**Kick-off: desktop servo robot arm for school rentals**

A firm that rents robotics sets to schools needs a desktop servo robot arm with five axes. It goes out as a kit. Pupils build it with hand tools, program it, take it apart and send it back for the next class. We plan 1,000 arms a year.

**Work.** With the tool flange facing down, 50 mm above the bench, the arm must serve every point from 120 to 170 mm from its turning axis, over an arc of 150 degrees. It must hold 100 g, tool included, centred within 12 mm of the flange, with the head at any pitch. Classes leave arms parked at full stretch for a whole lesson, so the shoulder drive may use no more than half of its steady rating there.

**Abuse.** Pupils block joints by hand and against the bench. No part may bend or break when a joint is blocked at full drive torque. When the supply is cut the arm may sink, but shoulder and elbow must end on solid stops, not inside their drives.

**What it must fit**
- The firm's bench boards: two rows of M3 threads 84.4 mm apart, three to a row, spaced 34 and 52 mm. The base may cover 125 x 110 mm.
- The firm's controllers: 6 V, 15 A, six servo pulse channels at 50 Hz, three-pin plugs at 2.54 mm pitch.
- The firm's grippers: two M3 screws, opposite each other on a 24 mm circle.

**Mass.** At most 800 g, since pupils carry the arms between rooms.

**Surroundings.** Dry classrooms, 10 to 35 °C, ordinary dust.

The choice of processes and suppliers is open. Please come back with a layout, the loads on each joint, and a plain statement of anything that falls short.

## Design

## What the classroom asks of each joint

Hobby servos suit the controllers. The standard size gives 2.5 N m stalled and draws 2.85 A; the micro size gives 0.2 N m and 0.8 A. I take a third of stall as the steady rating: 0.83 and 0.066 N m.

The links are 104.5 mm (upper arm) and 141 mm (forearm). I estimate upper arm, forearm and head at 160, 65 and 60 g. The worst parked pose has the wrist 203 mm out from the shoulder and the load 53 mm further.

| Joint | Needed to hold | Steady rating |
|---|---|---|
| Shoulder | 9.81 x (0.160 x 0.048 + 0.065 x 0.135 + 0.060 x 0.224 + 0.100 x 0.256) = 0.54 N m | 2 x 0.83 = 1.66 N m |
| Elbow, forearm level | 9.81 x (0.065 x 0.060 + 0.060 x 0.162 + 0.100 x 0.194) = 0.32 N m | 0.83 x 1.6 x 0.95 = 1.26 N m |
| Wrist pitch | load 0.98 N x 53 mm, plus the head: about 0.065 N m | 0.066 N m |
| Base, tool roll | no weight to lift: the base axis is upright and the load lies on the roll axis | 0.83 and 0.066 N m |

## Three choices that set the layout

| Choice | Option | Result |
|---|---|---|
| Shoulder | one standard servo | 0.54 of 0.83 N m is 65%, over the half allowed |
| | two servos facing each other on the axis | 2 x 48.1 mm plus a 25 mm arm makes 121 mm of width |
| | **two servos one above the other, geared 1 to 1** | 33% of rating; 69 mm over the plates |
| Elbow | servo on the elbow axis | strong enough, but its play reaches the forearm undivided and its 62 g sits 56 mm further out |
| | **servo in the upper arm, crank and link** | at least 1.6 times the torque; only 62 degrees of travel |
| Turning base | servo in the base, turret on its shaft | 48 mm of servo under the turret, and the arm's tipping load goes into a plastic gear case |
| | **servo upside down in the turret, on a 35 x 47 x 7 mm bearing** | base only 20 mm high; the shoulder moves 42 mm back |

Five axes leave one of the six channels free, and the second shoulder servo takes it. The brief's working band uses about 32 degrees of elbow travel, so 62 is enough.

## The shoulder pair and its gears

Both servos sit in one 4 mm carrier plate, against a 5.5 mm web between their windows. With cases 20.5 mm wide, that web sets the shafts 26 mm apart: module 2, 13 teeth on the full circle. The upper arm's right plate is itself cut as the upper gear.

One stalled servo puts 2.5 / 0.013 = 192 N on a tooth. With a form factor of 0.26, the root sees 192 / (2 x 2 x 0.26) = 185 MPa, against about 275 MPa yield for 6061-T6. Module 1 at the same centres would reach that yield.

The arm's left wall runs on a small flanged bearing, on an M4 screw in a separate cheek. Two M4 screw heads in that cheek stop the wall about 2 degrees beyond each end of the working range. The sunk arm presses on the front one with at most 0.54 / 0.015 = 36 N.

## Crank, link and elbow hinge

A 25 mm crank drives the forearm through a 56 mm link, on a pivot 40 mm from the elbow. The link's bar is 5 x 2 mm and runs 4.5 mm beside its eyes, to clear the crank's hub and the elbow.

The straight end is stopped while the link is still 34 degrees from dead centre. A stalled servo then pulls 2.5 / (0.025 x sin 34°) = 179 N, and pull and bending together give 179/10 + 179 x 4.5/8.3 = 115 MPa in the bar. A stop at 10 degrees would let the pull reach 576 N and the bar 370 MPa, over its yield.

Driven against that stop, crank and link turn as one and press 2.5/0.054 x sin 54° = 37.5 N across the link's end. This bends the bar at 37.5 x 48/8.3 = 217 MPa, about 235 with the pull, which holds. The pivot at the crank takes 37.5 x (56/7.6 + 1) = 314 N. At the fold the servo brings 2.5 x 2.6 = 6.5 N m to a post 13 mm from the elbow's axis: 500 N, and nearly as much on the bearing beside it. The post, held at both ends, bends at 500 x 4.8 x 2.2 / 7 / 11.6 = 65 MPa.

Ball bearings of this size have static ratings of about 180 N in the link and half the 500 N at the elbow. So these three pivots are bronze bushes on steel sleeves, wiped clean and oiled at each build. They see 314 / (5 x 2.8) = 22 MPa and 500 / (7 x 4) = 18 MPa, and bronze stands 40.

The forearm turns on an M4 spindle, in a ball bearing and a bush 30 mm apart. The bearing sits in a disc held off by a drum and locates the hinge along its axis. The bush is pressed into a plate (the stay) between the forearm's sides and is free to slide along its sleeve. A pin in the crank stops the straight end, and one of the stay's posts stops the fold.

## Wrist and flange

The pitch servo rides on the head, and its horn is screwed to the forearm. The second micro servo stands shaft down in the head's floor. It turns two discs, and the lower one takes the gripper's two M3 screws. There is no separate roll bearing.

## Pieces and processes at 1,000 a year

There are 23 different made pieces. At this volume press tools for so many shapes are hard to justify, so nearly all are laser-cut sheet. Folded pieces are 5052, which bends at an inside radius of one thickness; 6061-T6 is likely to crack there. Flat pieces, the gears among them, are 6061, save the carrier strap, which is cut from the turret frame's sheet.

| Pieces | Material | Process |
|---|---|---|
| Base | 5052-H32, 1.5 mm | laser, bend |
| Turret frame | 5052-H32, 2.5 mm | laser, bend, bearing seat milled |
| Carrier strap | 5052-H32, 2.5 mm | laser |
| Cheek, arm cover, forearm right, cradle | 5052-H32, 2 mm | laser, bend, then tapped or reamed |
| Gear plate, shoulder gear, link, forearm left, bearing ring, roll and tool discs | 6061-T6, 2 mm | laser; bores, seats and threads after |
| Crank, hub clamp | 6061-T6, 3 mm | laser, then reamed or tapped |
| Servo carrier, elbow stay, pitch mount | 6061-T6, 4 mm | laser, then drilled, tapped or reamed |
| Elbow disc | 6061-T6, 4 mm | laser blank, milled |
| Hub | 6061-T6 bar | turned, drilled |
| Servo shelf | 6061-T6 flat bar | milled, tapped |
| Elbow drum | acetal rod | turned, milled |

The aluminium is tumbled and left bare. M3 threads in 2 mm sheet take only 0.4 N m and M4 threads 0.7 N m, which the building guide must say.

Servos, horns, bearings, bushes and their sleeves, brass standoffs, shims and screws are bought.

## Leads across moving joints

Each servo has a three-core lead to its own plug; those of the two wrist servos have extensions. The wrist leads run along the forearm and over the drum, then join the elbow lead in the upper arm. All three cross the shoulder in a slack loop. The shoulder and base leads cross the carrier behind the crank's sweep and are tied to its left face. One bundle leaves low at the rear, with length to spare for the half turn of the base.

## Building it and taking it apart

1. Hub, bearing, horn and clamp go together first. The turret and its three servos are built on them, and four M3 screws from below hold the group to the base.
2. The gear plate goes on with the elbow servo, then the lower gear in mesh. The lower servo's zero is trimmed until the pair draws least current at rest.
3. Cover and cheek follow as one group. The cheek is tightened last, where the pivot has led it.
4. Drum and disc, then the finished forearm with its head, then the crank. It goes on with the elbow halfway between its stops and its servo at the middle pulse.

The pressed bearings and bushes, the large bearing on the hub among them, and the crank's pin are fitted before the kit ships.

## Against the brief

| Target | Verdict |
|---|---|
| 120 to 170 mm from the axis, flange down, 50 mm up | met: 93 to 187 mm |
| 150 degree arc | met: 180 degrees |
| 100 g at any pitch | to be tested: 0.065 of 0.066 N m leaves no real margin, and the head's mass is an estimate |
| Shoulder at half rating or less | met: 33%, if the pair's zeros are trimmed |
| Blocked joints do no harm | **missed** at the shoulder's stops, which are not sized for stalled servos. The elbow holds by the sums above, even where a pupil's program drives it on to its stops. It and the other joints are to be tested |
| Solid stops at shoulder and elbow | met for the sinking arm, which folds on to its stops or rests on the bench. To be tested: a hard drop, and an elbow pushed straight by hand. The shoulder's stops are 108 degrees apart, which leaves 36 of its servos' 180 beyond each if they are fitted at mid-travel. The elbow's stops are 117 degrees of crank apart, and the crank is set on its spline so that the servo's 180 degrees reach at least 20 past each |
| Base within 125 x 110 mm | met: 109 x 95 mm |
| Bench threads, gripper screws, plugs | met: slots in two rows 84.4 mm apart, spaced 34 and 52 mm; M3 holes opposite each other on a 24 mm circle; three-pin plugs at 2.54 mm pitch |
| 6 V, 15 A, six channels | met: 4 x 2.85 + 2 x 0.8 = 13 A with all stalled |
| 800 g | met as modelled: about 700 g, estimated, without the leads' wrap and extensions. These, guards, steel nuts, switch, fuses and stronger stops have 100 g left to them, and the arm must be weighed with them |
| Dry classrooms, 10 to 35 °C, dust | **missed**: the ball bearings are shielded, but the oiled bushes and the greased gears are open to dust, and the gears to fingers, with up to 192 N on a tooth. Guards must cover the mesh and the crank's sweep; their room is still to be worked out. Heat is open too: the servos' steady ratings are my assumption and must be proved at 35 °C over a whole lesson |
| Hand tools, built anew by each class | **missed**: the pivot and ring screws need fresh threadlocker at each build, and the threads in 2 mm sheet wear. Steel nuts behind the sheet must take the place of those threads, most of which lie within 5 mm of an edge, too near for press nuts; the nuts' room and the longer screws are still to be worked out. Nylon-patch screws must replace the threadlocker, which can irritate pupils' skin; their torque is to be set anew, their passage through the close bores of bearings and sleeves is to be tried, and they must be renewed after about five builds, when the patch is worn |

Weak spots I accept, save where I ask for a change:
- The 2 mm aluminium teeth wear, even greased. How many classes they serve is open: a run under load must settle that before release, and whether they must be steel.
- The shoulder stops carry the sunk arm, not stalled servos. A pupil's program can drive them there, with the arm's weight on top, so stop screws, cheek, the cheek's fixing, now two M3 standoffs 10 mm apart, and the left pivot's ball bearing, which takes nearly the same force on a static rating of about 250 N, must be sized for (2 x 2.5 + 0.54) / 0.015 = 369 N at the front and, where the wall bears only 10.6 mm from the axis, at most (2 x 2.5 + 0.54) / 0.0106 = 523 N at the rear.
- The tool runs 18 mm to the left of the turning axis, which the control software must allow for.
- No joint has a brake.
- The brief promises neither a fuse nor a stop switch, and a short can burn a servo lead at 15 A. So the kit brings a fused extension for each lead, 3 A for the four standard servos and 1 A for the two micros, and a latching 15 A switch for the controller's 6 V line. The firm must say which connector that line has.
- The model below does not have the guards, the stronger shoulder stops and pivot, the steel nuts behind the sheet, the patch screws, the fused extensions and the switch yet. They and the switch's connector hold up its release.

design.py (build123d, millimetres) builds the pieces and their assembly, and ends with product, the parts list, where each made piece names the folder of its shop programs. Its other words: bodies: what moves as one, the first standing still; joins: how the copies of a body hold; joints: a tree, each at 0 in the pose drawn; flexible: thin and springy; stops: copies that meet at the end of a range; loops: pins that close a linkage; couples: gears, screws, belts and cables; cables: drawn only; order: each copy with the way it comes from, and how far; show: about six seconds of the product at work; stands: false if it is held, hung or bolted down; mounted: what a wall, door or bench holds; in_place: wound, tied or threaded where it sits; yearly: how many are made in a year; spec: the ratings, loads, sizes and flows of such a product; drives: what moves each axis; tools: tool points with their payload. Part 1 of 2:

FILE: design.py
"""Desktop servo arm kit: five axes, six servos, a frame of cut and bent aluminium sheet."""

import math

from build123d import *


# Each link has its own frame: x to the rear, y to the right, z up, the origin on its joint's axis.
# Outlines are rows of (x, z) or (x, y); a third number is the corner's radius.

# ---- Axes and pose
SHOULDER = (42, 82.4)  # behind the base axis, above the bench
UPPER_ARM = 104.5
FOREARM = 141
YAW, UPPER_RISE, FORE_RISE, HEAD_RISE = 62, 45.5, -23.5, -3  # degrees; rises are above level
ELBOW = (-UPPER_ARM, 0)
WRIST = (-FOREARM, 0)

# ---- Stock, holes and small parts
BENT, HARD, ACETAL = "aluminium 5052-H32", "aluminium 6061-T6", "acetal (POM)"
SHEET, PLATE, BASE_SHEET, FRAME_SHEET, THICK_SHEET = 2, 4, 1.5, 2.5, 3
ZONE = 2 * SHEET  # what a bend takes of each leg, at an inside radius of one thickness
LIP_ARC = (0, 40)  # the part of a bend that a window leaves standing
M2, M25, M3, M4 = 2, 2.5, 3, 4  # tapped holes; in 2 mm sheet, which strips first, M3 takes 0.4 N m and M4 0.7 N m
FREE = {M2: 2.2, M25: 2.7, M3: 3.2, M4: 4.3}  # clearance holes
NUT = {M3: (5.5, 2.4), M4: (7, 3.2)}  # across flats, height
LOCKNUT, TALL_NUT = 4, 5  # heights of the M3 lock nut and the tall M4 nut
SHIM, THIN_SHIM, COLLAR = 0.5, 0.3, 2  # beside a ball bearing, shims and collars bear on its inner ring only
COLLAR_TUBE = (4.2, 7)  # bore, outside
DOWEL = (3, 6)  # diameter, length
WAVE_WASHER = (3.2, 7, 0.5)
PIVOT_BEARING = (4, 10, 4, 11.6, 0.8)  # MF104ZZ: bore, outside, width, flange, flange width
LINK_SLEEVE, LINK_LIP = (3, 5, 3), 0.6  # steel: bore, outside, length; how far it stands out of the link
LINK_BUSH, STAY_BUSH, BUSH_PLAY = (5, 8, 2.8), (7, 10, 4), 0.04  # bronze: bore, outside, length; their play on the sleeves
SLEW_BORE, SLEW_OD, SLEW_W = 35, 47, 7  # 6807ZZ
PRESS, LEAD_IN = 0.01, 0.3  # interference and chamfer of the bearings' seats
PIVOT_FIT, LINK_FIT, SLEW_FIT = PIVOT_BEARING[1] - PRESS, LINK_BUSH[1] - PRESS, SLEW_BORE + PRESS
STAY_FIT, DOWEL_FIT = STAY_BUSH[1] - PRESS, DOWEL[0] - 2 * PRESS

# ---- Standard servo, 40 x 20.5 x 40.5; heights from the underside of its ears
SERVO_L, SERVO_W, SERVO_END = 40, 20.5, 10  # the shaft is SERVO_END from the nearer end
SERVO_MID = SERVO_END - SERVO_L / 2
SERVO_DOWN, SERVO_CAP, SERVO_EAR, SERVO_UP, SERVO_COLLAR, SERVO_SHAFT = 28.5, 7.5, 2.5, 9.5, 12, 17
SERVO_EARS, EAR_PITCH = 54.5, (48.5, 10)
EAR_HOLES = [(SERVO_MID + i * EAR_PITCH[0] / 2, k * EAR_PITCH[1] / 2) for i in (1, -1) for k in (1, -1)]
GROMMET = (2, 4.6, 5)  # a hood that turns the lead along the case: how far it stands out, width, length
SERVO_LEAD = (SERVO_END + GROMMET[0] / 2, 0, -21.5)  # mouth of the grommet
SPLINE = (5.9, 25)  # diameter, teeth
HORN_D, HORN_HUB, HORN_T, HORN_CIRCLE = 20, 8.2, 2.6, 14
HORN_FACE = SERVO_SHAFT + HORN_T
HORN_PLAY = 0.05  # of a horn's rim or hub in the bore that centres it
SEAT, RIB_REACH = 0.25, 4.2  # play round a servo's case; length of the notch for the rib of its ears

# ---- Micro servo, MG90S class
MICRO_L, MICRO_W, MICRO_END = 22.8, 12.2, 6
MICRO_MID = MICRO_END - MICRO_L / 2
MICRO_DOWN, MICRO_EAR, MICRO_UP, MICRO_COLLAR, MICRO_SHAFT = 16, 2.5, 7, 12, 15
MICRO_EARS, MICRO_PITCH = 32.3, 27.8
MICRO_HOLES = [(MICRO_MID + i * MICRO_PITCH / 2, 0) for i in (1, -1)]
MICRO_LEAD = (MICRO_END, 0, -12.5)
MICRO_SPLINE = (4.8, 21)
MICRO_HUB, MICRO_HORN_T, MICRO_SEAT = 6.8, 1.8, 14.7  # the horn's arms bear at MICRO_SEAT
PITCH_HORN_HOLES, ROLL_HORN_HOLES = (9, 14), (-8.5, 8.5)

# ---- Base
BASE_H, BASE_HALF, FOOT_TIP = 20, 35.5, 47.5
BASE_ZONE = 2 * BASE_SHEET
FEET, FOOT_W, FOOT_END, FOOT_RELIEF = (-60.2, -26.2, 25.8), 21, 16.5, 9.4
BENCH_SLOT, BENCH_ROW = (10, 3.3), 42.2
BASE_BENDS = [(-67, -13.5), (4.5, 14.5)]
DECK_HALF = [(-67, 9.5, 1.5), (-61.5, 10.5, 1), (-61.5, 22, 2), (-67, 27, 2), (-67, 32.5), (-13.5, 32.5), (-13.5, 31, 1.2), (4.5, 31, 1.2),
             (4.5, 32.5), (14.5, 32.5), (14.5, 31.7), (23, 31.7, 0.5), (23, 29, 0.5), (20.5, 27, 1), (20.5, 14, 1), (28.5, 11.5, 1)]
DECK_WINDOW_HALF = [(-46.3, 7, 1), (-51, 7.5, 1), (-51, 12, 2), (-43, 18.5, 2), (-28, 18.5, 2), (-21, 13, 2)]
DECK_SLOTS = [(-62.4, 6.2), (23.7, 7.4)]
DECK_HOLES = [(-48.9, 3), (-16.5, 16)]
DECK_NOSE_HOLE = (-60.2, 0)
WALL_TOP = [(-70.7, 10, 2), (-67, 16, 1), (-67, 17), (-13.5, 17), (-13.5, 14.7, 1.5), (4.5, 14.7, 1.5), (4.5, 17), (14.5, 17), (14.5, 15.4, 1.2),
            (24, 15.4, 1), (27.5, 17.2, 1.5), (35.7, 12.9, 1), (35.7, 10, 0.5), (38.3, 8.7, 0.5), (38.3, 4.5, 0.5)]
WALL_ARCH, WALL_NOTCH = 5.6, [(-9, 5.6, 0.5), (-10, 8.8, 1), (-15.7, 8.8, 1)]
WALL_HOLES = [(27.7, 13.7), (32.7, 11)]

# ---- Slewing bearing
HUB_POST = 3
HUB_Z = BASE_H + HUB_POST
HUB_FLANGE = (38.6, 2.5)  # diameter, height
HUB_POCKET, HUB_BORE, HUB_CIRCLE, CLAMP_D, CLAMP_BORE = HORN_D + HORN_PLAY, 6.5, 28, 37.4, 15
SLEW_Z = HUB_Z + HUB_FLANGE[1]
SLEW_TOP = SLEW_Z + SLEW_W
SLEW_SEAT = (SLEW_OD + 0.04, 0.7)  # diameter and depth of the outer ring's seat under the floor
FLOOR_Z = SLEW_TOP - SLEW_SEAT[1]
FLOOR_TOP = FLOOR_Z + FRAME_SHEET
RING_OD, RING_ID, FLOOR_BORE = 52, 40.5, 39.6
RING_SCREWS = [(-24.5, 7.5), (-24.5, -7.5), (24.5, 7.5)]  # 0.2 N m and threadlocker: 330 N each, which leaves the ring at little over half its yield
SHELF_TOP = 45.5
BASE_SERVO_Z = SHELF_TOP + SERVO_EAR
HUB_H, HUB_CHAMFER = SLEW_TOP - 0.2 - HUB_Z, 0.5  # ends under the inner ring's face, so that the clamp grips the ring
HUB_FLOOR = BASE_SERVO_Z - HORN_FACE - HUB_Z

# ---- Turret
CARRIER_R = -14.5  # y of each plate's right (R) or left (L) face
CARRIER_L = CARRIER_R - PLATE
FLANGE_L = CARRIER_L - FRAME_SHEET
SIDE_R = 17
CHEEK_POST = 23
CHEEK_R = CARRIER_L - CHEEK_POST
CHEEK_L = CHEEK_R - SHEET
SERVO_TILT = 28
MODULE, TEETH, TOOTH_TIP, TOOTH_ROOT, BACKLASH = 2, 13, 14.8, 10.8, 0.25  # radii; contact ratio 1.3
GEAR_CENTRES = MODULE * TEETH
TOOTH_STEP = 360 / TEETH
ARM_TOOTH, ARM_TEETH, GEAR_TEETH = 84, 7, 7  # angle of the first tooth on the upper arm
FLANGE_SCREWS = [(-12, 39.6), (8.5, 39.6)]
CLAMP_ROOM = SLEW_TOP + THICK_SHEET + 1.1  # what stands on the floor stays above this, over the hub's clamp and screws
STRAP = [(-17.3, FLOOR_TOP, 0.5), (-7.3, FLOOR_TOP, 0.5), (-7.3, CLAMP_ROOM, 1), (7.3, CLAMP_ROOM, 1), (7.3, FLOOR_TOP, 0.5), (12.7, FLOOR_TOP, 0.5), (12.7, 43, 1.5),
         (-16, 43, 1), (-17.3, 38.5, 1)]
FLOOR_EDGE, SIDE_FOOT = SIDE_R - 2 * FRAME_SHEET, FLOOR_Z + 2 * FRAME_SHEET  # where the side's bend begins and ends
SIDE_NECK = math.sqrt((FLOOR_BORE / 2)**2 - FLOOR_EDGE**2)  # where the floor's bore meets that bend
SIDE_BENDS = [(-27.5, -SIDE_NECK), (SIDE_NECK, 22.7)]
FLOOR = [(-29, -11, 2), (-27, -22.5, 1), (-10.5, -22.5, 1), (-8.5, -25, 1), (8.5, -25, 1), (10.5, -22.5, 1), (24, -22.5, 1), (24, -11, 1), (29.5, -7.5, 2), (41, -7, 2),
         (41, 7, 2), (29.5, 7, 1), (27.5, 10.8, 1.5), (SIDE_BENDS[1][1], FLOOR_EDGE), (SIDE_BENDS[0][0], FLOOR_EDGE), (-29, 10.5, 1)]
FLOOR_SLOT = (37, 0)
SIDE_FRONT = [(46, 40, 1), (43.5, 32.5, 2), (37, 29.3, 3), (30, 30, 2), (25.2, 34, 1), (25.2, SIDE_FOOT, 1), (12, SIDE_FOOT, 1), (10.5, 37.8, 1), (-SIDE_NECK, 38.3, 1),
              (-SIDE_NECK, SIDE_FOOT), (SIDE_BENDS[0][0], SIDE_FOOT), (-28.3, 41, 4), (-27, 51, 1), (-2.3, 54, 1), (2, 73, 1.5), (9.5, 76.3, 1)]
CARRIER_FRONT = [(46, 40, 1), (43.5, 32.5, 2), (37, 29.3, 3), (28, 30, 2), (24.5, 32.5, 1), (24.5, FLOOR_TOP), (19.8, FLOOR_TOP, 0.5), (19.3, 38.5, 1), (13, 38.5, 1),
                 (11.6, CLAMP_ROOM, 1), (-13.5, CLAMP_ROOM, 1), (-14.5, FLOOR_TOP, 0.5), (-27.6, FLOOR_TOP, 1), (-28.7, 40, 4), (-26.5, 49.5, 1), (-2, 52.5, 1), (5, 81.5, 1.5),
                 (33, 97, 3), (45, 101, 3), (54.7, 97.7, 1)]
CARRIER_SCREW, CARRIER_NUT_Z = (-21.8, (CARRIER_L + CARRIER_R) / 2), FLOOR_TOP + 2  # from under the floor into a nut that lies in a T-slot
CARRIER_REAR = [(18.5, -8, 0.5), (16.7, -9.5, 0.5), (16.7, -16.5, 0.5), (18.5, -18, 0.5), (18.5, -33, 1), (16.5, -35.2, 1), (10.25, -35.2)]  # along and across the servos
CARRIER_HOLES = [(-22, 13.5), (-16, 13.5)]  # spare, along and across the servos
SHELF_L, SHELF_R, SHELF_REAR = CARRIER_R, SIDE_R - FRAME_SHEET - 0.5, 18.3
SHELF = [(-38.5, -12.5, 3), (-27, SHELF_L, 1), (13, SHELF_L, 1), (SHELF_REAR, -7.5, 6.5), (29.5, -7.5, 2), (29.5, 10, 2), (8.5, SHELF_R, 2), (-29, SHELF_R, 2), (-38.5, 11, 2)]
SHELF_BEAM = 8.5  # where the rear beam begins, under the deck
SHELF_LEGS = (-28.5, -21.5, 12.3)  # front, rear and outside of the two legs that keep the ring's nuts from turning
SHELF_RELIEF = 6  # radius where the left wall is thinned for the carrier's nut
SHELF_FOOT = (19.3, 41)  # where the foot begins, and its top
SHELF_SCREW = (26.4, -4)  # from under the floor into the foot
SHELF_CORNER, SHELF_NOTCH = 1.6, 3.4  # of the milled window
CHEEK = [(45.8, 46.3), (46, 54, 1), (44.4, 57, 4), (44.6, 63, 4), (47, 66.7, 1), (52.3, 68.5, 1.5), (52.6, 73.5, 2), (47, 86, 3), (39, 87.8, 3), (24, 84, 2), (22.3, 81, 2),
         (22.3, 68.8, 1), (15.5, 69, 1), (11.5, 74, 1), (7.5, 74, 1.5), (5.5, 70.5, 2), (6.7, 64, 2), (13, 52.5, 1.5), (24.3, 52, 1), (24.3, 49, 1), (28, 46.3)]
CHEEK_FOOT, CHEEK_TOE, CHEEK_BENDS = 42.3, -23, [(28, 34), (41, 45.8)]
STOP_SCREWS = [(26.7, 78.7), (47.6, 72.3)]
SHOULDER_RANGE, SHOULDER_STOPS = (-11, 92.7), (-13, 95)

# ---- Upper arm
ARM_R = CARRIER_R + SERVO_EAR - SERVO_SHAFT + SHEET
ARM_L = ARM_R - SHEET
COVER_POST = 21
COVER_R = ARM_L - COVER_POST
COVER_L = COVER_R - SHEET
BACK, BACK_SLOPE, BACK_L = (-9.7, 17.1), -7.2, 81.6  # lower end of the cover's back, its slope and length
COVER_POSTS = [(-80.8, 20.1), (-29.2, 13.1)]
ELBOW_SERVO, ELBOW_TILT = (-48.2, -3.8), -14
TAB_V, TOP_TAB, LOW_TAB, TAB_BENDS = -11, (-37.5, -30.5), (10.5, 25), [(10.5, 17.5), (22.5, 25)]  # along and across the elbow servo
TAB_ENDS, TAB_HOLES = (-33, -31.5), [(15.5, -43.5), (15.5, -36.5)]
PIVOT_BOSS, DRUM_ROOM = 7.3, 17.7
COVER_FRONT = [(-21.8, -14.5, 1), (-20, -12.3, 1), (-6.5, -5, 2), (-3, -6), (4, 6.1), (-0.6, 7.7, 2.5), (-1.6, 11.9, 0.5), (-5.2, 12.4, 3)]
ARM_EDGE = [(-105, 17.6, 1), (-106.5, 15.3, 0.5), (-104.5, 0), (-92, -10.5, 3), (-78, -11, 2), (-73.5, -14.5, 1), (-73.3, -21, 1), (-68, -23.3, 1), (-63, -17.5, 2),
            (-46, -20, 3), (-33, -22, 3), (-25, -19.5, 3), (-7, -12, 2), (-2.5, -10), (0, 0), (-1.3, 11.5, 1)]
ARM_BOSS, ARM_NOTCHES, ARM_TAB_HOLE = 17, (200, 232), (-69.3, -19)

# ---- Elbow
FORE_L = -23.2
FORE_POST = 8
FORE_R = FORE_L + 2 * SHEET + FORE_POST
SPINDLE = 23
DISC_L = FORE_L - SPINDLE - PIVOT_BEARING[2] + PIVOT_BEARING[4]
DRUM_D, DRUM_BORE, DRUM_CIRCLE, DRUM_PHASE = 29, 10.5, 21.6, 54
REGISTER, SPIGOT = (13, 1.2), (12.85, 1)  # diameter and length: the drum centres the disc on the gear plate
DRUM_L = ARM_L - DISC_L - PLATE
DRUM_RECESS = (6.2, 1.9)  # room for the stay's screw heads
DISC_RECESS, DISC_HOLES = (6.4, 2.5), 9  # width and depth of the three screw recesses
STAY_POST, STAY_CIRCLE, STAY_ANGLES = 7, 13.3, (81, 27)
STAY_L = ARM_R + STAY_POST
STAY = [(-7.5, -3, 4), (-1, -8.3, 4), (6, -5.5, 3), (9, 1.2, 1.5), (17, 2.6, 1), (21.5, 7, 1), (20, 11, 1), (16.5, 11.5, 1), (14, 14.5, 1), (15, 17.5, 1), (11, 20.5, 1),
        (7.5, 17.8, 1), (-1, 17.8, 1), (-3, 16.3, 1), (-8, 16, 3), (-10, 10.5, 3), (-7.5, 5, 3)]
STAY_HOLES = [(18, 7.6), (11, 16.3), (-5.5, 12.3)]
ELBOW_RANGE, ELBOW_STOPS = (-62, 0), (-64, 1)  # the stay's post, and the knee pin 2 degrees of crank beyond the range
ELBOW_RATIO = 1.6  # crank to elbow, at its least

# ---- Forearm and its linkage
WEB, WEB_SLOPE, WEB_L = (-17, 16.5), 4.6, 122  # rear end of the folded top, its slope and length
FORE_BOSS, FORE_TIP = 8.5, 6.7
LEVER, FORE_LOBE = (-39.8, -0.8), (-9.5, -8.5)
FORE_REAR = [(0.7, 14.8, 1.5), (7.2, 4.5), (0, -FORE_BOSS), (-4.8, -8.3, 1), (-6.6, -12.7, 1), (-12.5, -12.4, 2), (-15, -10.3, 2), (-40, -4.8, 5), (-46, -3.2, 5), (-131, -2.6, 5), (-137, -5.3)]
FORE_WINDOWS = [[(-123, 0, 1.4), (-79.5, 0, 1), (-79.5, 6, 1.5), (-123, 3.1, 1.4)], [(-75.5, 0, 1.5), (-46.3, 0, 1), (-44.3, 8.5, 2), (-75.5, 6.4, 1.5)]]
FOLD_WINDOWS = [[(-119, 0, 1), (-79.5, 0, 1), (-79.5, 5.3, 1.5), (-119, 2.1, 1)], [(-75.5, 0, 1.5), (-46.3, 0, 1), (-44.3, 8.1, 2), (-75.5, 5.6, 1.5)]]  # clear of the fold
CRANK, LINK = 25, 56
CRANK_HUB, CRANK_BORE = 11.5, 9
CRANK_ARM = [(6, -7.5), (12, -5.2, 4), (CRANK + 1, -4.3, 2), (CRANK + 4.7, -2, 2), (CRANK + 4.7, 2.5, 2), (CRANK + 1, 4.5, 2), (22.5, 4.7, 1), (21.5, 6.8, 1), (17, 6.8, 1), (15, 5.3, 2), (6, 7.5)]
LINK_EYE, LINK_W, LINK_OFFSET = 5.8, 5, 4.5
KNEE_PIN = (17.98, -3.17)  # in the crank; the link's tail meets it 34 degrees short of dead centre
LINK_TAIL = [(LINK + 8.6, -2.2, 0.8), (LINK + 8.6, -0.2, 0.3), (LINK, -0.2)]
CRANK_L = ARM_R + HORN_FACE
LINK_L = FORE_R + SHIM + LINK_SLEEVE[2] - LINK_LIP - SHEET

# ---- Head
CRADLE_L = FORE_L - COLLAR - PIVOT_BEARING[2] + PIVOT_BEARING[4]
CRADLE_R = -8
CRADLE_Y = (CRADLE_L + CRADLE_R) / 2
CRADLE_Z = -18.5
CRADLE_BENDS = [(-52.4, -42.6), (-19.2, -9)]
CRADLE_NOSE = [(-52.4, -14.5), (-52.6, -10.6, 1), (-49.2, -7.5, 1)]
CRADLE_LEFT = [(-25.8, -7.5, 1), (-23.4, -10.4, 1), (-9.6, -10.4, 2), (-9.8, -2.6, 2), (-13.7, 3.2, 2), (-13.9, 10.2, 1), (-8.6, 10.2, 2), (-3, 6.6), (3, -6.6), (-1, -8.5, 2), (-6, -14, 1)]
CRADLE_RIGHT = [(-25, -7.5, 1), (-23, -6.2, 1), (-7.2, -6.2, 1.5), (-6, -12, 1.5)]
CRADLE_HOLE, CRADLE_SLOT = (-10.6, 6.3), (-45.3, -10.8)  # the slot is a thickness clear of the bend
MOUNT_STUD = (3, 0.4)  # length of a standoff's male end, and the floor above it
MOUNT_POST, MOUNT_SCREWS = 3, [(-18.5, -9.8), (-10.7, -9.8)]
MOUNT_L = CRADLE_R + MOUNT_POST
MOUNT = [(-22.7, 5.5, 1), (-18.5, 9.5, 1), (8, 9.5, 1), (12, 5.5, 1), (12, -5.5, 1), (8, -9.5, 1), (-4, -9.5, 2), (-7.5, -14, 1), (-20.5, -14, 1.5), (-22.7, -11.5, 1)]
ROLL_X = -25.5
ROLL_Z = CRADLE_Z + SHEET + MICRO_EAR
TOOL_D, TOOL_CIRCLE, TOOL_BORE, ROLL_HORN_ANGLE = 30.5, 24, 6, 45
TOOL_TOP = ROLL_Z - MICRO_SEAT + SHEET
TOOL_FACE = TOOL_TOP - 2 * SHEET - LOCKNUT

# ---- Leads
CORE, PLUG, PLUG_PITCH = 1.3, (14, 2.54, 7.7), 2.7
WRAP_PITCH, WRAP_GAP = 10, 1.2
FORE_MID = (FORE_L + FORE_R) / 2
LOOM = 6.5
LOOM_Y = CARRIER_L - LOOM / 2 - 0.25
# The shoulder's loom crosses the carrier behind the linkage's sweep, and runs forward tied to its left face
SHOULDER_WRAP = [(71, 8, 76), (69.5, 5, 86), (65, -3, 95.5), (58.5, -15, 102), (47, -21.5, 104), (32, LOOM_Y, 97.7), (19.5, LOOM_Y, 91), (8, LOOM_Y, 82), (-3, -23.5, 81.5)]
SLACK_LOOP = [(-12, -31, 84), (-15, -43, 83), (-9, -54, 77), (1, -57.5, 75.5), (12, -51, 75.5), (17, -41, 75), (22.5, -34, 68), (24, -33, 57)]
ARM_WRAP = [(-24.7, -38.5, -5), (-25.3, -37.5, -12), (-26.8, -36.5, -19.5), (-30.5, -36.5, -26)]
TIE_HOLE, TIE_STRAP, TIE_HEAD = (-8, 13.5), (2.5, 1), (4.7, 3.6, 5)  # the hole is along and across the servos
TIE_LOOP = [(PLATE, 0.9), (PLATE, 3.7), (-LOOM - 0.3, 10.5), (-LOOM - 0.3, 0.9)]  # from the hole's mouth, round the carrier's edge and the loom
TAIL_WRAP = [(23, -31, 60), (25, -33, 51), (34, -36, 48.7), (47, -37.6, 48.5), (63, -40, 52), (79, -39, 63), (93, -39, 63), (104, -42, 49), (109, -45, 30)]
ELBOW_WRAP = [(-91, -39, 15.5), (-98, -38, 18), (-109, -33, 19.3), (-121.5, -26, 12)]
FORE_WRAP = [(-12, -18, 17), (-17, FORE_MID, 10.6), (-26, FORE_MID, 9), (-38, FORE_MID, 7), (-50, FORE_MID, 3.5), (-60, FORE_MID, -5), (-76, -15, -13), (-92, -13, -10), (-105, -12, -8)]
PLUG_ROW, PLUG_ANGLE = (88, 42), 262  # where the plugs lie on the bench


# ======== Places
def step(origin, angle, along, across=0):
    """The point that lies along and across a line through origin at that angle."""
    c, s = math.cos(math.radians(angle)), math.sin(math.radians(angle))
    return (origin[0] + along * c - across * s, origin[1] + along * s + across * c)


def bearing_of(a, b):
    return math.degrees(math.atan2(b[1] - a[1], b[0] - a[0]))


def ring_of(diameter, count, start=0, centre=(0, 0)):
    return [step(centre, start + 360 * k / count, diameter / 2) for k in range(count)]


def on_shoulder(u, v, *radius):
    return (*step(SHOULDER, SERVO_TILT, u, v), *radius)


def on_elbow(u, v, *radius):
    return (*step(ELBOW_SERVO, ELBOW_TILT, u, v), *radius)


def left(point, y, turn=0):
    """A place on a side plate, its z pointing to the left."""
    return Pos(point[0], y, point[1]) * Rot(90, 0, 0) * Rot(0, 0, turn)


def right(point, y, turn=0):
    return Pos(point[0], y, point[1]) * Rot(-90, 0, 0) * Rot(0, 0, -turn)


def up(point, z, turn=0):
    return Pos(*point, z) * Rot(0, 0, turn)


def down(point, z, turn=0):
    return up(point, z, turn) * Rot(180, 0, 0)


O = (0, 0)
LOWER_SHAFT = on_shoulder(0, -GEAR_CENTRES)
SHOULDER_HOLES = [on_shoulder(u, v - drop) for drop in (0, GEAR_CENTRES) for u, v in EAR_HOLES]
CHEEK_POSTS = SHOULDER_HOLES[2:4]
SHOULDER_TAPPED = SHOULDER_HOLES[:2] + SHOULDER_HOLES[4:]
STAY_POSTS = [step(O, a, STAY_CIRCLE) for a in STAY_ANGLES]
HUB_SCREWS, CLAMP_SCREWS = ring_of(HUB_CIRCLE, 4, 45), ring_of(HUB_CIRCLE, 2)  # the two hold hub, bearing and clamp together off the base
HORN_HOLES = ring_of(HORN_CIRCLE, 4)
DRUM_SCREWS = ring_of(DRUM_CIRCLE, 3, DRUM_PHASE)
TOOL_HOLES = ring_of(TOOL_CIRCLE, 4)
# The lower gear shows a gap to each tooth of the upper arm.
GEAR_TURN = 2 * SERVO_TILT - (ARM_TOOTH - UPPER_RISE - 4 * TOOTH_STEP) - TOOTH_STEP / 2
# Four-bar linkage of the elbow, in the upper arm's frame.
LEVER_PIN = step(ELBOW, UPPER_RISE - FORE_RISE, *LEVER)
SPAN = math.dist(ELBOW_SERVO, LEVER_PIN)
CRANK_ANGLE = bearing_of(ELBOW_SERVO, LEVER_PIN) + math.degrees(math.acos((CRANK**2 + SPAN**2 - LINK**2) / (2 * CRANK * SPAN)))
CRANK_PIN = step(ELBOW_SERVO, CRANK_ANGLE, CRANK)

TURRET = Rot(0, 0, YAW)
UPPER = TURRET * Pos(SHOULDER[0], 0, SHOULDER[1]) * Rot(0, UPPER_RISE, 0)
FORE = UPPER * Pos(-UPPER_ARM, 0, 0) * Rot(0, FORE_RISE - UPPER_RISE, 0)
HEAD = FORE * Pos(-FOREARM, 0, 0) * Rot(0, HEAD_RISE - FORE_RISE, 0)
TOOL = HEAD * Pos(ROLL_X, CRADLE_Y, 0)
SERVOS = [TURRET * down(O, BASE_SERVO_Z), TURRET * left(SHOULDER, CARRIER_R + SERVO_EAR, SERVO_TILT),
          TURRET * left(LOWER_SHAFT, CARRIER_R + SERVO_EAR, SERVO_TILT), UPPER * right(ELBOW_SERVO, ARM_R, ELBOW_TILT)]
OUTPUTS = [down(O, BASE_SERVO_Z), UPPER * left(O, CARRIER_R + SERVO_EAR, 45),
           TURRET * left(LOWER_SHAFT, CARRIER_R + SERVO_EAR, GEAR_TURN - 30), UPPER * right(ELBOW_SERVO, ARM_R, CRANK_ANGLE)]
MICROS = [HEAD * left(O, MOUNT_L + PLATE + MICRO_EAR), TOOL * down(O, ROLL_Z)]
MICRO_OUTPUTS = [FORE * left(WRIST, MOUNT_L + PLATE + MICRO_EAR), TOOL * down(O, ROLL_Z, ROLL_HORN_ANGLE)]
COVER_SEAT, DISC_SEAT, STAY_SEAT, CRADLE_SEAT = left(O, COVER_L), up(O, PLATE), down(O, 0), left(O, CRADLE_L)  # mouths of the bearing seats, each in its piece
LINK_SEATS, KNEE_SEAT = [down(O, 0), up((LINK, 0), SHEET)], down(KNEE_PIN, 0)
DISC, STAY_PLACE = UPPER * left(ELBOW, DISC_L + PLATE), UPPER * left(ELBOW, STAY_L + PLATE)
LINK_PLACE = UPPER * left(LEVER_PIN, LINK_L + SHEET, bearing_of(LEVER_PIN, CRANK_PIN))
PIVOTS = [UPPER * COVER_SEAT, DISC * DISC_SEAT, HEAD * CRADLE_SEAT]
PLUG_FRAME = up(PLUG_ROW, PLUG[2] / 2, PLUG_ANGLE)
PLUGS = [PLUG_FRAME * Pos(0, (k - 2.5) * PLUG_PITCH, 0) for k in range(6)]
LINK_PIVOTS = [LINK_PLACE * seat for seat in LINK_SEATS]


# ======== Sketches and sheet metal features
def outline(rows):
    """A closed outline through the rows, each corner rounded to its radius."""
    points = [Vector(*row[:2]) for row in rows]
    corners = []
    for k, row in enumerate(rows):
        p, before, after = points[k], points[k - 1] - points[k], points[(k + 1) % len(rows)] - points[k]
        a, b = before.normalized(), after.normalized()
        half = math.acos(max(-1, min(1, a.dot(b)))) / 2
        if len(row) < 3 or half > 1.55:
            corners.append((p, None, p))
            continue
        run = min(row[2] / math.tan(half), 0.48 * before.length, 0.48 * after.length)
        corners.append((p + a * run, p + (a + b).normalized() * run * (1 - math.sin(half)) / math.cos(half), p + b * run))
    edges = []
    for (start, middle, end), following in zip(corners, corners[1:] + corners[:1]):
        if middle is not None:
            edges.append(Edge.make_three_point_arc(start, middle, end))
        edges.append(Edge.make_line(end, following[0]))
    face = Face(Wire(edges))
    return face if face.normal_at().Z > 0 else -face


def both_sides(rows):
    return rows + [(x, -y, *radius) for x, y, *radius in reversed(rows)]


def side(y):
    """The sketch plane of a side plate whose right face lies at y."""
    return Plane.XZ.offset(-y)


def holes(points, diameter):
    with Locations(*points):
        Circle(diameter / 2, mode=Mode.SUBTRACT)


def slots(points, length, width, angle=0):
    with Locations(*points):
        SlotOverall(length, width, rotation=angle, mode=Mode.SUBTRACT)


def bend(corner, along, first, second, spans, thickness=SHEET, arc=(0, 90)):
    """A right-angled bend, inside radius one thickness. The legs' outer faces look along first and second and would meet at corner."""
    along, first, second = Vector(along), Vector(first), Vector(second)
    centre = Vector(corner) - (first + second) * 2 * thickness
    for start, end in spans:
        ray = lambda angle, radius: centre + along * start + (first * math.cos(math.radians(angle)) + second * math.sin(math.radians(angle))) * radius
        inner, outer = ([ray(angle, radius) for angle in (arc[0], sum(arc) / 2, arc[1])] for radius in (thickness, 2 * thickness))
        section = Wire([Edge.make_three_point_arc(*inner), Edge.make_line(inner[2], outer[2]), Edge.make_three_point_arc(*outer[::-1]), Edge.make_line(outer[0], inner[0])])
        extrude(Face(section), amount=end - start, dir=along)


def bearing_seats(places, diameter, thickness):
    """Reamed through the plate, with a lead-in on the side of the bearing's flange."""
    with Locations(*places):
        CounterSinkHole(diameter / 2, diameter / 2 + LEAD_IN, thickness, 90)


def servo_window(origin, angle, notch=2.6, reach=RIB_REACH, aside=0):
    """The cut-out for a standard servo, with a notch at each end for the rib of its ears; aside moves all its play to one side."""
    with Locations(Location(step(origin, angle, SERVO_MID), angle)):
        with Locations((0, aside)):
            Rectangle(SERVO_L + 2 * SEAT, SERVO_W + 2 * SEAT, mode=Mode.SUBTRACT)
        RectangleRounded(SERVO_L + 2 * reach, notch, 1.2, mode=Mode.SUBTRACT)


def tooth_gap(angle):
    """The gap between two involute teeth, centred on that angle."""
    pitch = GEAR_CENTRES / 2
    base = pitch * math.cos(math.radians(20))
    involute = lambda r: math.tan(math.acos(base / r)) - math.acos(base / r)
    half = lambda r: TOOTH_STEP / 4 + math.degrees(BACKLASH / 4 / pitch + involute(r) - involute(pitch))
    at = lambda r, a: Vector(*step(O, angle + a, r))
    flanks = [[at(r, way * half(r)) for r in (base, (base + TOOTH_TIP) / 2, TOOTH_TIP + 0.2)] for way in (1, -1)]
    roots = [at(TOOTH_ROOT + 0.45, way * half(base)) for way in (1, -1)]
    edges = [Edge.make_three_point_arc(roots[0], at(TOOTH_ROOT, 0), roots[1])]
    for flank, root in zip(flanks, roots):
        edges += [Edge.make_line(root, flank[0]), Edge.make_three_point_arc(*flank), Edge.make_line(flank[2], at(TOOTH_TIP + 1, 0))]
    face = Face(Wire.combine(edges)[0])
    return face if face.normal_at().Z > 0 else -face


# ======== Base
def make_base():
    relief = [(x - FOOT_RELIEF / 2, x + FOOT_RELIEF / 2) for x in FEET]
    foot_bends = [span for x, (a, b) in zip(FEET, relief) for span in ((x - FOOT_W / 2, a), (b, x + FOOT_W / 2))]
    legs = [[(x + FOOT_W / 2, BASE_ZONE), (b, BASE_ZONE), (b, BASE_ZONE + 1.2, 1.1), (a, BASE_ZONE + 1.2, 1.1), (a, BASE_ZONE), (x - FOOT_W / 2, BASE_ZONE)]
            for x, (a, b) in zip(FEET, relief)]
    wall = [*WALL_TOP, *legs[2], (FEET[2] - FOOT_W / 2, WALL_ARCH, 1), *WALL_NOTCH, *legs[1],
            (FEET[1] - FOOT_W / 2, WALL_ARCH, 1), (FEET[0] + FOOT_W / 2, WALL_ARCH, 1), *legs[0]]
    heel = BASE_HALF + BASE_SHEET
    with BuildPart() as base:
        with BuildSketch(Plane.XY.offset(BASE_H - BASE_SHEET)):
            add(outline(both_sides(DECK_HALF)))
            add(outline(both_sides(DECK_WINDOW_HALF)), mode=Mode.SUBTRACT)
            slots(both_sides(DECK_SLOTS), 5.6, FREE[M3])
            holes([*both_sides(DECK_HOLES), DECK_NOSE_HOLE, *HUB_SCREWS], FREE[M3])
            holes([O], HUB_BORE)  # for the key of the base servo's screw
        extrude(amount=BASE_SHEET)
        for way in (1, -1):
            with BuildSketch(side(way * BASE_HALF)):
                add(outline(wall))
                holes(WALL_HOLES, FREE[M3])
            extrude(amount=way * BASE_SHEET)
            bend((0, way * BASE_HALF, BASE_H), (1, 0, 0), (0, way, 0), (0, 0, 1), BASE_BENDS, BASE_SHEET)
            bend((0, way * (BASE_HALF - BASE_SHEET), 0), (1, 0, 0), (0, -way, 0), (0, 0, -1), foot_bends, BASE_SHEET)
            with BuildSketch():
                for x in FEET:
                    half = [(FOOT_END / 2, FOOT_TIP, 1), (FOOT_W / 2, heel + 0.5), (FOOT_W / 2, heel), (FOOT_RELIEF / 2, heel), (FOOT_RELIEF / 2, heel + 0.8, 0.7)]
                    add(outline([(x + k * u, way * v, *r) for k in (1, -1) for u, v, *r in half[::k]]))
                slots([(x, way * BENCH_ROW) for x in FEET], *BENCH_SLOT)  # M3 bench screws
            extrude(amount=BASE_SHEET)
    return base.part


def make_hub():
    """Carries the inner ring of the 6807 bearing and centres the base servo's horn"""
    flange, top, seat = HUB_FLANGE[1], HUB_H, HUB_FLOOR
    with BuildPart() as hub:
        with BuildSketch(Plane.XZ):
            Polygon((HUB_BORE / 2, 0), (HUB_FLANGE[0] / 2, 0), (HUB_FLANGE[0] / 2, flange), (SLEW_FIT / 2, flange), (SLEW_FIT / 2, top),
                    (HUB_POCKET / 2, top), (HUB_POCKET / 2, seat), (HUB_BORE / 2, seat), align=None)
        revolve(axis=Axis.Z)
        chamfer(hub.edges().group_by(Axis.Z)[-1], HUB_CHAMFER)
        with BuildSketch():
            with Locations(*HUB_SCREWS, *CLAMP_SCREWS, *HORN_HOLES):
                Circle(FREE[M3] / 2)
        extrude(amount=top, mode=Mode.SUBTRACT)
    return hub.part


def make_hub_clamp():
    """Draws the inner ring down on the hub's flange"""
    with BuildPart() as clamp:
        with BuildSketch():
            Circle(CLAMP_D / 2)
            holes([O], CLAMP_BORE)
            holes(HUB_SCREWS + CLAMP_SCREWS, M3)
        extrude(amount=THICK_SHEET)
    return clamp.part


# ======== Turret
def make_bearing_ring():
    with BuildPart() as ring:
        with BuildSketch():
            Circle(RING_OD / 2)
            with Locations(*RING_SCREWS):
                Circle(3.8)
            holes([O], RING_ID)
            holes(RING_SCREWS, FREE[M3])
        extrude(amount=SHEET)
    return ring.part


def bent_frame():
    """The turret's floor with its right side."""
    nose, under = SERVO_END - SERVO_L - 2 * SEAT, -GEAR_CENTRES - SERVO_W / 2 - 2 * SEAT
    with BuildPart() as frame:
        with BuildSketch(Plane.XY.offset(FLOOR_Z)):
            add(outline(FLOOR))
            holes([O], FLOOR_BORE)
            holes([*RING_SCREWS, CARRIER_SCREW, SHELF_SCREW], FREE[M3])
            slots([FLOOR_SLOT], 5.5, FREE[M3], 90)
        extrude(amount=FRAME_SHEET)
        bend((0, SIDE_R, FLOOR_Z), (1, 0, 0), (0, 1, 0), (0, 0, -1), SIDE_BENDS, FRAME_SHEET)
        with BuildSketch(side(SIDE_R)):
            add(outline([*SIDE_FRONT, on_shoulder(nose, 8.5, 1), on_shoulder(nose, under, 0.5), on_shoulder(-16.5, under, 1)]))
            holes(CHEEK_POSTS + SHOULDER_HOLES[6:], FREE[M3])
            slots([on_shoulder(nose, v) for v in (0, -GEAR_CENTRES)], 8, 3, SERVO_TILT)
        extrude(amount=FRAME_SHEET)
    return frame.part


def make_turret_frame():
    """Floor and right side, with the seat of the 6807 bearing's outer ring."""
    with BuildPart() as frame:
        add(bent_frame())
        with BuildSketch(Plane.XY.offset(FLOOR_Z)):
            Circle(SLEW_SEAT[0] / 2)
        extrude(amount=SLEW_SEAT[1], mode=Mode.SUBTRACT)
    return frame.part


def make_carrier():
    """Holds both shoulder servos; they lie against the web between their windows, which sets the gears' centres. The lower window is open underneath."""
    under = -GEAR_CENTRES - SERVO_W / 2 - 2 * SEAT
    flats, height = NUT[M3]
    with BuildPart() as carrier:
        with BuildSketch(side(CARRIER_R)):
            add(outline([*CARRIER_FRONT, on_shoulder(18.5, 6.5, 1), *(on_shoulder(*row) for row in CARRIER_REAR), on_shoulder(SERVO_END, under + 2),
                         on_shoulder(-16.5, under + 2), on_shoulder(-16.5, under - 0.5)]))
            servo_window(SHOULDER, SERVO_TILT, notch=3, aside=SEAT)
            servo_window(LOWER_SHAFT, SERVO_TILT, notch=3, aside=-SEAT)
            with Locations((CARRIER_SCREW[0], CARRIER_NUT_Z)):
                Rectangle(flats + 0.3, height + 0.3, align=(Align.CENTER, Align.MIN), mode=Mode.SUBTRACT)
                RectangleRounded(FREE[M3], 9, 1, mode=Mode.SUBTRACT)
            holes(SHOULDER_TAPPED, M4)
            holes(CHEEK_POSTS, M3)
            holes([*FLANGE_SCREWS, *(on_shoulder(*p) for p in (*CARRIER_HOLES, TIE_HOLE))], FREE[M3])
        extrude(amount=PLATE)
    return carrier.part


def make_strap():
    """Stands on the floor outside the carrier, under the two screws that draw the carrier to the shelf; its thickness keeps their tips off the base servo."""
    with BuildPart() as strap:
        with BuildSketch(side(CARRIER_L)):
            add(outline(STRAP))
            holes(FLANGE_SCREWS, FREE[M3])
        extrude(amount=FRAME_SHEET)
    return strap.part


def shelf_window():
    with BuildSketch() as window:
        with Locations((SERVO_MID, 0)):
            RectangleRounded(SERVO_L + 2 * SEAT, SERVO_W + 2 * SEAT, SHELF_CORNER)
            RectangleRounded(SERVO_L + 2 * RIB_REACH, SHELF_NOTCH, SHELF_CORNER)
    return window.sketch


def make_shelf():
    """Holds the base servo and braces the carrier: two screws through the carrier into its wall, two through the floor into its foot."""
    (heel, toe_top), (front, rear, outside) = SHELF_FOOT, SHELF_LEGS
    far, inside = 50, -SERVO_W / 2 + SHELF_CORNER
    with BuildPart() as shelf:
        with BuildSketch(Plane.XY.offset(FLOOR_TOP)):
            add(outline(SHELF))
            add(shelf_window(), mode=Mode.SUBTRACT)
            holes(EAR_HOLES, M4)
            holes([RING_SCREWS[2], SHELF_SCREW], M3)
        extrude(amount=SHELF_TOP - FLOOR_TOP)
        with BuildSketch(side(far)):
            add(outline([(-far, FLOOR_TOP), (heel, FLOOR_TOP), (heel, CLAMP_ROOM), (-far, CLAMP_ROOM)]))
            add(outline([(SHELF_REAR, toe_top), (far, toe_top), (far, SHELF_TOP), (SHELF_REAR, SHELF_TOP)]))
        extrude(amount=2 * far, mode=Mode.SUBTRACT)
        with BuildSketch(Plane.XY.offset(CLAMP_ROOM)):
            add(outline([(-far, -far), (front, -far), (front, inside), (SHELF_BEAM, inside), (SHELF_BEAM, far), (-far, far)]))
            with Locations((front, -outside - SHELF_RELIEF)):
                SlotCenterToCenter(2 * (rear - front), 2 * SHELF_RELIEF)
        extrude(amount=SHELF_TOP - SHEET - CLAMP_ROOM, mode=Mode.SUBTRACT)
        with BuildSketch(Plane.XY.offset(FLOOR_TOP)):
            add(outline(both_sides([(front, outside), (rear, outside)])))
            add(shelf_window(), mode=Mode.SUBTRACT)
        extrude(amount=SHELF_TOP - SHEET - FLOOR_TOP)
        with Locations(*[left(p, SHELF_L) for p in FLANGE_SCREWS]):
            Hole(M3 / 2, -SHELF_L)
    return shelf.part


def make_cheek():
    """Carries the shoulder's left pivot and its two stop screws; the foot guides the leads."""
    (front, a), (b, rear) = CHEEK_BENDS
    with BuildPart() as cheek:
        with BuildSketch(side(CHEEK_R)):
            add(outline(CHEEK))
            holes(CHEEK_POSTS, FREE[M3])
            holes(STOP_SCREWS, M4)
            holes([SHOULDER], FREE[M4])
        extrude(amount=SHEET)
        fold = ((0, CHEEK_L, CHEEK_FOOT), (1, 0, 0), (0, -1, 0), (0, 0, -1))
        bend(*fold, CHEEK_BENDS)
        bend(*fold, [(a, b)], arc=LIP_ARC)
        with BuildSketch(Plane.XY.offset(CHEEK_FOOT)):
            add(outline([(front, CHEEK_L + ZONE), (rear, CHEEK_L + ZONE), (rear, CHEEK_TOE - 3, 1), (rear - 3, CHEEK_TOE, 1), (front, CHEEK_TOE, 1)]))
        extrude(amount=SHEET)
    return cheek.part


def make_shoulder_gear():
    """Module 2, 13 teeth on the full circle, cut on half the rim; the mesh is greased."""
    with BuildPart() as gear:
        with BuildSketch():
            Circle(TOOTH_TIP)
            for k in range(GEAR_TEETH + 1):
                add(tooth_gap(30 + (k - GEAR_TEETH / 2) * TOOTH_STEP), mode=Mode.SUBTRACT)
            holes([O], HORN_HUB + HORN_PLAY)
            holes(HORN_HOLES, FREE[M3])
        extrude(amount=SHEET)
    return gear.part


# ======== Upper arm
def make_gear_plate():
    """Right side of the upper arm; its lower end is the upper shoulder gear."""
    top = [step(BACK, BACK_SLOPE, along, -SHEET - 0.3) for along in (0.5, -BACK_L)]
    with BuildPart() as plate:
        with BuildSketch(side(ARM_R)):
            Circle(TOOTH_TIP)
            for k in range(ARM_TEETH + 1):
                add(tooth_gap(ARM_TOOTH - (k - 0.5) * TOOTH_STEP), mode=Mode.SUBTRACT)
            add(outline([*ARM_EDGE, (*top[0], 1), (*top[1], 1)]))
            with Locations(ELBOW):
                Circle(ARM_BOSS)
            for angle in ARM_NOTCHES:
                slots([step(ELBOW, angle, ARM_BOSS + 0.3)], 5, 3.6, angle + 90)
            servo_window(ELBOW_SERVO, ELBOW_TILT, notch=5.4, reach=2.6)
            holes([O], HORN_HUB + HORN_PLAY)
            holes(ring_of(HORN_CIRCLE, 4, 45), FREE[M3])
            holes([ELBOW], REGISTER[0])
            holes(ring_of(DRUM_CIRCLE, 3, DRUM_PHASE, ELBOW), M3)
            holes([on_elbow(*p) for p in EAR_HOLES], M4)
            holes([*COVER_POSTS, ARM_TAB_HOLE, *(step(ELBOW, 0, *p) for p in STAY_POSTS)], FREE[M3])
        extrude(amount=SHEET)
    return plate.part

def make_cover():
    """Left side and back of the upper arm, with two tabs folded in beside the elbow servo."""
    back = lambda along, across=-ZONE: step(BACK, BACK_SLOPE, along, across)
    root, nose, tail, high = TAB_V + ZONE, SERVO_END - SERVO_L - 2 * SEAT, SERVO_END + 2 * SEAT, SERVO_W / 2 + 2 * SEAT
    (_, a), (b, _) = TAB_BENDS
    back_frame, servo_frame = Plane(left(BACK, 0, BACK_SLOPE)), Plane(left(ELBOW_SERVO, 0, ELBOW_TILT))
    with BuildPart() as cover:
        with BuildSketch(side(COVER_R)):
            add(outline([back(0), back(-BACK_L), (-101.5, 20, 1), (-102.3, 17), ELBOW, on_elbow(TOP_TAB[0] - 1.5, root + 2), on_elbow(TOP_TAB[0], root), on_elbow(nose, root),
                         on_elbow(nose, high, 1), on_elbow(tail, high, 1), on_elbow(13, 5.5, 1), on_elbow(18, 5.5, 1.5), on_elbow(18, -2.6, 1.5), on_elbow(tail, -2.6, 1),
                         on_elbow(tail, root), on_elbow(a, root), on_elbow(a, root + 1.5, 1.4), on_elbow(b, root + 1.5, 1.4), on_elbow(b, root),
                         on_elbow(LOW_TAB[1], root), on_elbow(LOW_TAB[1] + 2, root + 0.5, 1), *COVER_FRONT]))
            Circle(PIVOT_BOSS)
            holes([ELBOW], 2 * DRUM_ROOM)
            holes([*COVER_POSTS, on_elbow(-34, 6), on_elbow(-34, -4), on_elbow(14, -5)], FREE[M3])
            slots([on_elbow(nose, 1)], 9, 3, ELBOW_TILT)
        extrude(amount=SHEET)
        bend((BACK[0], COVER_L, BACK[1]), back_frame.x_dir, (0, -1, 0), back_frame.y_dir, [(-BACK_L, 0)])
        with BuildSketch(Plane(back_frame.origin, back_frame.x_dir, back_frame.y_dir)):
            add(outline([(0, COVER_L + ZONE), (0, ARM_R - 1, 1), (-BACK_L, ARM_R - 1, 1), (-BACK_L, COVER_L + ZONE)]))
        extrude(amount=-SHEET)
        tabs = Plane(servo_frame.origin + servo_frame.y_dir * TAB_V, servo_frame.x_dir, servo_frame.y_dir)
        bend(tabs.origin + Vector(0, COVER_L, 0), tabs.x_dir, (0, -1, 0), -tabs.z_dir, [TOP_TAB, *TAB_BENDS])
        y = COVER_L + ZONE
        with BuildSketch(tabs):
            add(outline([(TOP_TAB[0], y), (TOP_TAB[1], y), (TOP_TAB[1], TAB_ENDS[0], 1), (TOP_TAB[0], TAB_ENDS[0], 1)]))
            add(outline([(LOW_TAB[0], y), (a, y), (a, y + 2, 1.5), (b, y + 2, 1.5), (b, y), (LOW_TAB[1], y), (LOW_TAB[1], y + 6.5, 1), (20.5, y + 8, 1),
                         (20.5, TAB_ENDS[1], 1), (LOW_TAB[0], TAB_ENDS[1], 1)]))
            holes(TAB_HOLES, FREE[M3])
        extrude(amount=SHEET)
        bearing_seats([COVER_SEAT], PIVOT_FIT, SHEET)
    return cover.part


def make_drum():
    """Holds the elbow disc off the gear plate; the wrist leads run over it."""
    with BuildPart() as drum:
        Cylinder(DRUM_D / 2, DRUM_L, align=(Align.CENTER, Align.CENTER, Align.MIN))
        chamfer(drum.edges().filter_by(GeomType.CIRCLE), LEAD_IN)
        with Locations((0, 0, DRUM_L / 2)):
            Cylinder(SPIGOT[0] / 2, DRUM_L + 2 * SPIGOT[1])
        levels = drum.edges().filter_by(GeomType.CIRCLE).group_by(Axis.Z)
        chamfer(levels[0] + levels[-1], LEAD_IN)
        Hole(DRUM_BORE / 2)
        with Locations(*DRUM_SCREWS):
            Hole(FREE[M3] / 2)
        width, depth = DRUM_RECESS
        with BuildSketch():
            with Locations(*[Location(step(O, angle, STAY_CIRCLE + width / 2), angle) for angle in STAY_ANGLES]):
                SlotCenterToCenter(width, width)
        extrude(amount=depth, mode=Mode.SUBTRACT)
    return drum.part


def make_elbow_disc():
    width, depth = DISC_RECESS
    with BuildPart() as disc:
        with BuildSketch():
            Circle(DRUM_D / 2)
            holes(ring_of(DRUM_CIRCLE, DISC_HOLES, DRUM_PHASE), FREE[M3])
        extrude(amount=PLATE)
        with BuildSketch(Plane.XY.offset(PLATE)):
            with PolarLocations(DRUM_CIRCLE / 2 + width / 2, 3, DRUM_PHASE):
                SlotCenterToCenter(width, width)
        extrude(amount=-depth, mode=Mode.SUBTRACT)
        with Locations(down(O, 0)):
            Hole(REGISTER[0] / 2, REGISTER[1])
        bearing_seats([DISC_SEAT], PIVOT_FIT, PLATE)
    return disc.part


def make_elbow_stay():
    """The notched plate between the forearm's sides, with the elbow's second bearing."""
    with BuildPart() as stay:
        with BuildSketch():
            add(outline(STAY))
            holes(STAY_POSTS + STAY_HOLES, FREE[M3])
        extrude(amount=PLATE)
        bearing_seats([STAY_SEAT], STAY_FIT, PLATE)
    return stay.part


def make_crank():
    with BuildPart() as crank:
        with BuildSketch():
            Circle(CRANK_HUB)
            add(outline([(x, -y, *radius) for x, y, *radius in CRANK_ARM]))
            holes([O], CRANK_BORE)
            holes(HORN_HOLES, FREE[M25])
            holes([(CRANK, 0)], FREE[M3])
        extrude(amount=THICK_SHEET)
        bearing_seats([KNEE_SEAT], DOWEL_FIT, THICK_SHEET)
    return crank.part


def make_link():
    """The bar runs beside its eyes, to clear the crank's hub and the elbow."""
    near, far = -LINK_OFFSET + LINK_W / 2, -LINK_OFFSET - LINK_W / 2
    with BuildPart() as link:
        with BuildSketch():
            add(outline([(-3, -4), (3, far, 2), (LINK - 2, far, 2), *LINK_TAIL, (LINK - 4, 2), (LINK - 8, near, 2), (8, near, 2), (4, 2)]))
            with Locations(O, (LINK, 0)):
                Circle(LINK_EYE)
        extrude(amount=SHEET)
        bearing_seats(LINK_SEATS, LINK_FIT, SHEET)
    return link.part


# ======== Forearm
def forearm_side(top, windows):
    """What both sides share, under their own top edge."""
    add(outline([*top, *FORE_REAR]))
    Circle(FORE_BOSS)
    with Locations(WRIST):
        Circle(FORE_TIP)
    for window in windows:
        add(outline(window), mode=Mode.SUBTRACT)
    holes([O], FREE[M4])
    holes([LEVER, FORE_LOBE], FREE[M3])


def make_forearm_left():
    with BuildPart() as plate:
        with BuildSketch(side(FORE_L + SHEET)):
            forearm_side([WRIST, step(WEB, WEB_SLOPE, -WEB_L - 2.5), (*step(WEB, WEB_SLOPE, 5), 3)], FORE_WINDOWS)
            holes([WRIST], FREE[M4])  # its play lines the pivot up with the servo's shaft
        extrude(amount=SHEET)
    return plate.part


def make_forearm_right():
    """Right side with the folded top; its tip is screwed to the pitch servo's horn."""
    web = lambda along, across, *radius: (*step(WEB, WEB_SLOPE, along, across), *radius)
    frame, start = Plane(left(WEB, 0, WEB_SLOPE)), -WEB_L + 6
    with BuildPart() as arm:
        with BuildSketch(side(FORE_R)):
            forearm_side([WRIST, (-FOREARM + 5.5, 2.3), web(start - 0.5, -ZONE), web(0, -ZONE), web(0, -ZONE - 1, 0.9), web(2, -ZONE - 1, 0.9), web(2, -0.3, 1)], FOLD_WINDOWS)
            holes([WRIST], MICRO_HUB + 0.2)
            holes([step(WRIST, 0, r) for r in PITCH_HORN_HOLES], M2)
        extrude(amount=SHEET)
        bend((WEB[0], FORE_R, WEB[1]), frame.x_dir, (0, 1, 0), frame.y_dir, [(start, 0)])
        with BuildSketch(Plane(frame.origin, frame.x_dir, frame.y_dir)):
            edge = FORE_L + SHEET + 0.2
            add(outline([(0, FORE_R - ZONE), (0, edge, 0.5), (-WEB_L, edge, 0.5), (-WEB_L, FORE_R - ZONE, 0.5)]))
        extrude(amount=-SHEET)
    return arm.part


# ======== Head
def make_cradle():
    """A channel round the roll servo; its left wall rises to the wrist bearing."""
    (front, a), (b, rear) = CRADLE_BENDS
    tangent, near, far = CRADLE_Z + ZONE, CRADLE_L + ZONE, CRADLE_R - ZONE
    with BuildPart() as cradle:
        with BuildSketch(Plane.XY.offset(CRADLE_Z)):
            add(outline([(a, near), (a, far), (front, far), (front - 1.5, far - 1.5, 1), (front - 1.5, near + 1.5, 1), (front, near)]))
            add(outline([(b, near), (rear, near), (rear, far), (b, far)]))
            holes([(ROLL_X + u, CRADLE_Y) for u, _ in MICRO_HOLES], M2)
        extrude(amount=SHEET)
        for y, way in ((CRADLE_L, -1), (CRADLE_R, 1)):
            fold = ((0, y, CRADLE_Z), (1, 0, 0), (0, way, 0), (0, 0, -1))
            bend(*fold, CRADLE_BENDS)
            bend(*fold, [(a + SHEET, b - SHEET)], arc=LIP_ARC)
        with BuildSketch(side(CRADLE_L + SHEET)):
            add(outline([*CRADLE_NOSE, *CRADLE_LEFT, (rear, tangent)]))
            Circle(PIVOT_BOSS)
            holes([CRADLE_HOLE], FREE[M3])
            slots([CRADLE_SLOT], 5.5, FREE[M3])
        extrude(amount=SHEET)
        with BuildSketch(side(CRADLE_R)):
            add(outline([*CRADLE_NOSE, *CRADLE_RIGHT, (rear, tangent)]))
            holes(MOUNT_SCREWS, M2)
            slots([CRADLE_SLOT], 5.5, FREE[M3])
        extrude(amount=SHEET)
        bearing_seats([CRADLE_SEAT], PIVOT_FIT, SHEET)
    return cradle.part


def make_pitch_mount():
    with BuildPart() as mount:
        with BuildSketch():
            add(outline(MOUNT))
            with Locations((MICRO_MID, 0)):
                Rectangle(MICRO_L + 2 * SEAT, MICRO_W + 2 * SEAT, mode=Mode.SUBTRACT)
            holes(MICRO_HOLES, M2)
            holes(MOUNT_SCREWS, FREE[M2])
        extrude(amount=PLATE)
    return mount.part


def make_roll_disc():
    with BuildPart() as disc:
        with BuildSketch():
            Circle(TOOL_D / 2)
            holes([O], MICRO_HUB + 0.2)
            holes(TOOL_HOLES[1::2], FREE[M3])
            holes([step(O, ROLL_HORN_ANGLE, r) for r in ROLL_HORN_HOLES], M2)
        extrude(amount=SHEET)
    return disc.part


def make_tool_disc():
    with BuildPart() as disc:
        with BuildSketch():
            Circle(TOOL_D / 2)
            holes([O], TOOL_BORE)
            holes(TOOL_HOLES, FREE[M3])
        extrude(amount=SHEET)
    return disc.part


# ======== Bought: servos and horns
def spline(diameter, teeth):
    return outline([step(O, 180 * k / teeth, diameter / 2 - 0.3 * (k % 2)) for k in range(2 * teeth)])


def cross_recess(z, size, points=(O,), way=-1):
    with BuildSketch(Plane.XY.offset(z)) as cross:
        with Locations(*points):
            Rectangle(size, size / 4)
            Rectangle(size / 4, size)
    extrude(cross.sketch, amount=way * size / 2.5, mode=Mode.SUBTRACT)


def make_servo_case():
    """The red aluminium middle, round the motor, potentiometer and control board."""
    with BuildPart() as case:
        with BuildSketch(Plane.XY.offset(SERVO_CAP - SERVO_DOWN)):
            with Locations((SERVO_MID, 0)):
                RectangleRounded(SERVO_L, SERVO_W, 1.2)
        extrude(amount=SERVO_DOWN - SERVO_CAP)
    return case.part
